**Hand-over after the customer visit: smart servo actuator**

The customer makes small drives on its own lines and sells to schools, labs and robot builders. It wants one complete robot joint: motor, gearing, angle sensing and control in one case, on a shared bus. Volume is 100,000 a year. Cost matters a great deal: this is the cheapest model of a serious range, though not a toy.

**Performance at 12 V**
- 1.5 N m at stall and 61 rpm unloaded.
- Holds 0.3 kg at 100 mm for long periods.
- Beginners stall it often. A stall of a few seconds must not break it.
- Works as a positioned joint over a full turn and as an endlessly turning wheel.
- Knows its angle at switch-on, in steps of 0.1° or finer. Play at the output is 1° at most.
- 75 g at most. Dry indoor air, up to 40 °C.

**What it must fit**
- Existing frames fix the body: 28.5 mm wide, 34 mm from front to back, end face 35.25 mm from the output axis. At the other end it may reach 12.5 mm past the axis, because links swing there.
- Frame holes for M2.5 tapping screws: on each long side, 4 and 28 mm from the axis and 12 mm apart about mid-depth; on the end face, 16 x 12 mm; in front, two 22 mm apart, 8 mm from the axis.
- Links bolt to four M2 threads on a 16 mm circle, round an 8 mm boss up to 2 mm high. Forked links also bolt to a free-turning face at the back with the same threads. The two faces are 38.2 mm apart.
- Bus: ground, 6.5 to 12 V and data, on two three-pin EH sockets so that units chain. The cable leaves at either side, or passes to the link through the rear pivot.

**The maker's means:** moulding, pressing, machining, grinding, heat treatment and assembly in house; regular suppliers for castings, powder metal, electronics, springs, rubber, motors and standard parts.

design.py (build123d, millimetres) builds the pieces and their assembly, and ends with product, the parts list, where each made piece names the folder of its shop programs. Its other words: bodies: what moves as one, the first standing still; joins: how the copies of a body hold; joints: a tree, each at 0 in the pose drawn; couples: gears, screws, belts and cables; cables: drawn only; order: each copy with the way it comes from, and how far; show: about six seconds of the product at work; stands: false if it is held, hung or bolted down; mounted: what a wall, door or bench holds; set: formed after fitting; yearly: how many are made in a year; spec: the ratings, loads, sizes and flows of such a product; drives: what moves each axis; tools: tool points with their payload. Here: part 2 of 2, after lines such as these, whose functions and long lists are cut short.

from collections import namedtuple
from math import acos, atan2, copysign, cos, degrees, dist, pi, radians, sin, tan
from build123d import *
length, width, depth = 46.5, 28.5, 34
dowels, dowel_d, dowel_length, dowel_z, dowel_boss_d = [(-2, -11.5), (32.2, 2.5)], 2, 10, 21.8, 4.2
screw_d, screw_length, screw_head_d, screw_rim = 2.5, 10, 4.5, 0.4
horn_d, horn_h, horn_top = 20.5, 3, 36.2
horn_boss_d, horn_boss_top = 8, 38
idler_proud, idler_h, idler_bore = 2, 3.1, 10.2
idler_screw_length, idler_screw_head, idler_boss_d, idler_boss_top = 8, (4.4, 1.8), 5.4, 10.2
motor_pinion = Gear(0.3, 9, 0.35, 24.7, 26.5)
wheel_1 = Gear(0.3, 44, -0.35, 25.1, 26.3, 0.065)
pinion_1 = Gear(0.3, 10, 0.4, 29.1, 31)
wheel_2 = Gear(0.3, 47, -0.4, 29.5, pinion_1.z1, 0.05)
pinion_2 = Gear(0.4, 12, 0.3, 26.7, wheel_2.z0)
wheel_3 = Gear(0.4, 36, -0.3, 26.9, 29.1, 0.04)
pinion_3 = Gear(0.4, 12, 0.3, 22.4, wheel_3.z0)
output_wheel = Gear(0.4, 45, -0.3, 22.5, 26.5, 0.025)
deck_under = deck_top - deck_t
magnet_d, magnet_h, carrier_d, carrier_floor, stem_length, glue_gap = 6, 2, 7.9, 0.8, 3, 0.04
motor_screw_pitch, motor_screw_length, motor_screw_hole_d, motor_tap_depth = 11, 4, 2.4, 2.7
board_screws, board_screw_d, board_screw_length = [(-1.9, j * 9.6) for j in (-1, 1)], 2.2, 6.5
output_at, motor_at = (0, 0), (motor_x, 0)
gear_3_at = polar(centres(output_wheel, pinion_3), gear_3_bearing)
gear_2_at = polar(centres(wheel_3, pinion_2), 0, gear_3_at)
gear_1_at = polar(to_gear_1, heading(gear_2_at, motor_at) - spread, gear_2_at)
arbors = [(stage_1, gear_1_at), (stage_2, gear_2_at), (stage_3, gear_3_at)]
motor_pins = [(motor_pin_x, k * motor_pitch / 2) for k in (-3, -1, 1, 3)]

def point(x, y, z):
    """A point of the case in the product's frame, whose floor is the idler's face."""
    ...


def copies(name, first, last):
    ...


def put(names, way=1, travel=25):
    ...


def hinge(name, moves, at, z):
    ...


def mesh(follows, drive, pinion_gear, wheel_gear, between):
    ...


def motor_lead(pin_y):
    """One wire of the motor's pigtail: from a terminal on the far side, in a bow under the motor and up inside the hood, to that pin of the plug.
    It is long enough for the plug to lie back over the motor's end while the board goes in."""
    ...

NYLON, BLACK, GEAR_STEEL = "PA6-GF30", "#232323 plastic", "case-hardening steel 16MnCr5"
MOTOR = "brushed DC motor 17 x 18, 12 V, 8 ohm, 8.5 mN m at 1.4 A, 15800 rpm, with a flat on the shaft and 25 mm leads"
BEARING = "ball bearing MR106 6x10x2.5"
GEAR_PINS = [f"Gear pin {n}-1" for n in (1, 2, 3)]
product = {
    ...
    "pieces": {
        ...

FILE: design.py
        "Back shell": {"folder": "back_shell", "material": NYLON, "finish": BLACK},
        "Cable cover": {"folder": "cable_cover", "material": "PA6", "finish": BLACK},
        "Horn": {"folder": "horn", "material": NYLON, "finish": BLACK},
        "Idler ring": {"folder": "idler_ring", "material": "PA6", "finish": BLACK},  # unfilled, so that it doesn't chafe the bus cable
        "Idler cap": {"folder": "idler_cap", "material": "acetal (POM)", "finish": BLACK},
        "Magnet carrier": {"folder": "magnet_carrier", "material": NYLON, "finish": BLACK},
        "Output gear": {"folder": "output_gear", "material": GEAR_STEEL, "finish": "steel", "set": True},
        **{f"Gear {n}": {"folder": f"gear_{n}", "material": GEAR_STEEL, "finish": "steel"} for n in (1, 2, 3)},
        **{f"Gear bush {n}": {"folder": f"gear_bush_{n}", "material": "phosphor bronze", "finish": "bronze"} for n in (1, 2, 3)},
        "Motor pinion": {"folder": "motor_pinion", "material": GEAR_STEEL, "finish": "steel"},
        "Lens": {"folder": "lens", "material": "PC", "finish": "clear"},
        "Board": {"folder": "board", "material": "FR4", "finish": "green plastic"},
        "Type label": {"folder": "type_label", "material": "PET", "finish": "#141210 plastic"},
        "Address label": {"folder": "address_label", "material": "PET", "finish": "white plastic"},
        "Inspection sticker": {"folder": "inspection_sticker", "material": "PET", "finish": "#45454a plastic"},
        "Motor": {"bought": MOTOR, "material": "steel", "finish": "zinc steel", "grams": 11.5, "threads": [
            {"male": False, "d": 2, "pitch": 0.4, "from": [0, j * motor_screw_pitch / 2, 0], "to": [0, j * motor_screw_pitch / 2, -motor_tap_depth]} for j in (-1, 1)]},
        "Motor rotor": {"bought": MOTOR, "material": "steel", "finish": "copper", "grams": 5.5},
        "Motor screw": {"bought": f"ISO7045 M2x{motor_screw_length}"},  # bought with a locking patch on the thread
        "Bearing inner ring": {"bought": BEARING, "material": "steel", "finish": "steel", "grams": 0.2},
        "Bearing outer ring": {"bought": BEARING, "material": "steel", "finish": "steel", "grams": 0.4},
        **{f"Gear pin {n}": {"bought": f"hardened and ground steel pin {s.pin_d}x{s.pin_length}", "material": "steel", "finish": "steel"}
           for n, (s, _) in enumerate(arbors, 1)},
        "Dowel": {"bought": f"ISO2338 {dowel_d}x{dowel_length}"},
        "Magnet": {"bought": f"MAGNET {magnet_d}x{magnet_h}"},  # an encoder magnet, poled across its diameter
        "Insert": {"bought": "INSERT M2x3"},
        "Case screw": {"bought": "countersunk cross-head thread-forming screw 2.5x10", "material": "steel", "finish": "blackened steel", "threads": [
            {"male": True, "d": screw_d, "pitch": -0.9, "from": [0, 0, -1.5], "to": [0, 0, -screw_length]}]},
        "Idler screw": {"bought": f"pan-head cross-recess thread-forming screw {screw_d}x{idler_screw_length}", "material": "steel", "finish": "blackened steel", "threads": [
            {"male": True, "d": screw_d, "pitch": -0.9, "from": [0, 0, 0], "to": [0, 0, -idler_screw_length]}]},
        "Board screw": {"bought": f"TAPPING {board_screw_d}x{board_screw_length}"},
        "Bus socket": {"bought": "JST B3B-EH-A socket, 3 pins, 3 A", "material": "PA6", "finish": "white plastic", "grams": 0.25},
        "Motor socket": {"bought": "JST B4B-ZR socket, 4 pins, 2 A on paired pins", "material": "PA6", "finish": "white plastic", "grams": 0.13},
        "Motor plug": {"bought": "JST ZHR-4 plug, 2 A on paired pins", "material": "PA6", "finish": "white plastic", "grams": 0.09},
    },
    "bodies": {
        "case": ["Middle shell-1"],
        "output": ["Output gear-1", "Horn-1", *copies("Insert", 1, 4), *copies("Bearing inner ring", 1, 2), "Magnet carrier-1", "Magnet-1"],
        **{f"gear {n}": [f"Gear {n}-1", f"Gear bush {n}-1"] for n in (3, 2, 1)},
        "rotor": ["Motor rotor-1", "Motor pinion-1"],
        "idler": ["Idler ring-1", *copies("Insert", 5, 8)],
    },
    "joins": [
        *[[name, "Middle shell-1", "press"] for name in (*GEAR_PINS, *copies("Dowel", 1, 2))],
        *[[f"Gear bush {n}-1", f"Gear {n}-1", "glue"] for n in (1, 2, 3)],  # anaerobic retaining compound
        ["Motor pinion-1", "Motor rotor-1", "glue"],  # likewise
        ["Lens-1", "Middle shell-1", "glue"],
        ["Horn-1", "Output gear-1", "press"],
        ["Output gear-1", "Horn-1", "stake"],
        *[[name, "Horn-1", "press"] for name in copies("Insert", 1, 4)],  # knurled, and sunk in hot
        *[[name, "Idler ring-1", "press"] for name in copies("Insert", 5, 8)],  # likewise
        ["Bearing outer ring-1", "Middle shell-1", "press"],
        ["Bearing outer ring-2", "Front shell-1", "press"],
        ["Magnet carrier-1", "Output gear-1", "glue"],
        ["Magnet-1", "Magnet carrier-1", "glue"],
        ["Cable cover-1", "Back shell-1", "snap"],
        *[[name, "Board-1", "solder"] for name in (*copies("Bus socket", 1, 2), "Motor socket-1")],
        ["Motor plug-1", "Motor socket-1", "press"],  # a friction lock that is pulled apart by hand
        ["Type label-1", "Front shell-1", "glue"],  # all three are self-adhesive
        ["Address label-1", "Front shell-1", "glue"],
        ["Inspection sticker-1", "Middle shell-1", "glue"],
    ],
    "joints": [
        hinge("output", "output", output_at, depth),  # no stop: 360 degrees in position mode, endless in wheel mode
        hinge("gear 3", "gear 3", gear_3_at, wheel_3.z0),
        hinge("gear 2", "gear 2", gear_2_at, wheel_2.z0),
        hinge("gear 1", "gear 1", gear_1_at, wheel_1.z1),
        hinge("motor", "rotor", motor_at, deck_under),
        hinge("idler", "idler", output_at, 0),  # free: it turns with the horn only once a forked link is bolted to both
    ],
    "couples": [
        mesh("gear 3", "output", pinion_3, output_wheel, ["Gear 3-1", "Output gear-1"]),
        mesh("gear 2", "gear 3", pinion_2, wheel_3, ["Gear 2-1", "Gear 3-1"]),
        mesh("gear 1", "gear 2", pinion_1, wheel_2, ["Gear 1-1", "Gear 2-1"]),
        mesh("motor", "gear 1", motor_pinion, wheel_1, ["Motor pinion-1", "Gear 1-1"]),
    ],
    # Peak: 1.4 A through winding and driver, 8.5 mN m x 258.5 x 0.68 = 1.5 N m. Speed: 15800 rpm / 258.5 = 61 rpm. Lasting load: a fifth of stall.
    "drives": [{"joint": "output", "by": ["Motor-1", "Motor rotor-1"], "rated": 0.3, "peak": 1.5, "speed": 366, "brake": False}],
    "tools": [{"on": "Horn-1", "at": point(0, 0, horn_top), "payload_kg": 0.3}],
    # Rails: VIN, 6.5 to 12 V and under 1.5 A at stall, from the host's bus through either socket (J1, J2, 3 A, in parallel);
    #   +3V3, 50 mA, from the regulator U4 (24 V at most). The suppressor D2 holds VIN under 17 V when the motor feeds back. The bus's fuse is the host's.
    # Motor: H-bridge U3 (0.2 ohm, 6 A peak, set to limit at 1.9 A, shuts off on a short or overheating), through J3 (1 A a pin) and the leads below, two to a pole.
    # Angle sensor U2 (under the magnet), thermistor RT1 and status light D1: on the board, served by the controller U1.
    # Bus data: half duplex through the buffer U5. There is no brake and no stop input: a stop button cuts VIN at the host.
    "cables": [motor_lead(y) for _, y in motor_pins],
    "order": [
        put(["Middle shell-1"]),
        put(["Bearing inner ring-1", "Bearing outer ring-1"]),  # pressed by its outer ring, down to the lip
        put([*GEAR_PINS, *copies("Dowel", 1, 2)]),  # pressed to the floors of their seats
        {"group": "motor", "steps": [put(["Motor-1", "Motor rotor-1"]), put(["Motor pinion-1"])]},
        put(["@motor"], -1, 30),
        put(copies("Motor screw", 1, 2)),
        put(["Output gear-1"]),
        *[{"group": f"gear {n}", "steps": [put([f"Gear {n}-1"]), put([f"Gear bush {n}-1"], way)]} for n, way in ((1, -1), (3, 1), (2, -1))],
        *[put([f"@gear {n}"]) for n in (1, 3, 2)],
        {"group": "front", "steps": [put(["Front shell-1"]), put(["Bearing inner ring-2", "Bearing outer ring-2"], -1)]},  # likewise by its outer ring
        put(["@front"]),  # pins and teeth are greased first; the grease is no piece
        put(copies("Case screw", 1, 4)),
        {"group": "horn", "steps": [put(["Horn-1"]), put(copies("Insert", 1, 4))]},
        put(["@horn"]),  # pressed on and staked with the shaft's inner end on an anvil, so that the bearings carry nothing
        # A magnetic jig turns the magnet's north to the carrier's key, which lies in line with the spline's gap and with one of the horn's inserts.
        {"group": "magnet", "steps": [put(["Magnet carrier-1"]), put(["Magnet-1"], -1)]},
        put(["@magnet"], -1),
        {"group": "board", "steps": [put(["Board-1"]), put([*copies("Bus socket", 1, 2), "Motor socket-1"], -1)]},
        put(["@board"], -1),  # the motor's plug lies back over the motor meanwhile
        put(copies("Board screw", 1, 2), -1),
        put(["Motor plug-1"], -1),  # then a jig holds that insert on the case's centre line, and the sensor's zero is stored
        {"put": ["Lens-1"], "from": [-1, 0, 0], "travel": 10},
        put(["Back shell-1"], -1),
        put(copies("Case screw", 5, 8), -1),
        put(["Cable cover-1"], -1),
        {"group": "idler", "steps": [put(["Idler ring-1"]), put(copies("Insert", 5, 8), -1)]},
        put(["@idler"], -1),
        put(["Idler cap-1"], -1),
        put(["Idler screw-1"], -1),
        put(["Type label-1", "Address label-1"]),
        {"put": ["Inspection sticker-1"], "from": [1, 0, 0], "travel": 10},
    ],
    "show": [
        {"move": {"output": 90}, "seconds": 1},
        {"move": {"output": -90}, "seconds": 1.5},
        {"move": {"output": 0}, "seconds": 1},
        {"move": {"output": 360}, "seconds": 2.5, "steady": True},
    ],
    "stands": False,  # it is bolted into a robot's frame by the middle shell's mounting holes
    "mounted": ["Middle shell-1"],
    "spec": {
        "size": [length, width, horn_boss_top + idler_proud],
        "grams": 59.5,
        "volts": 12,
        "mates": [["Horn-1", "PCD 16"], ["Idler ring-1", "PCD 16"]],
        "loads": [{"joint": "output", "newton_metres": 1.5}],
    },
}
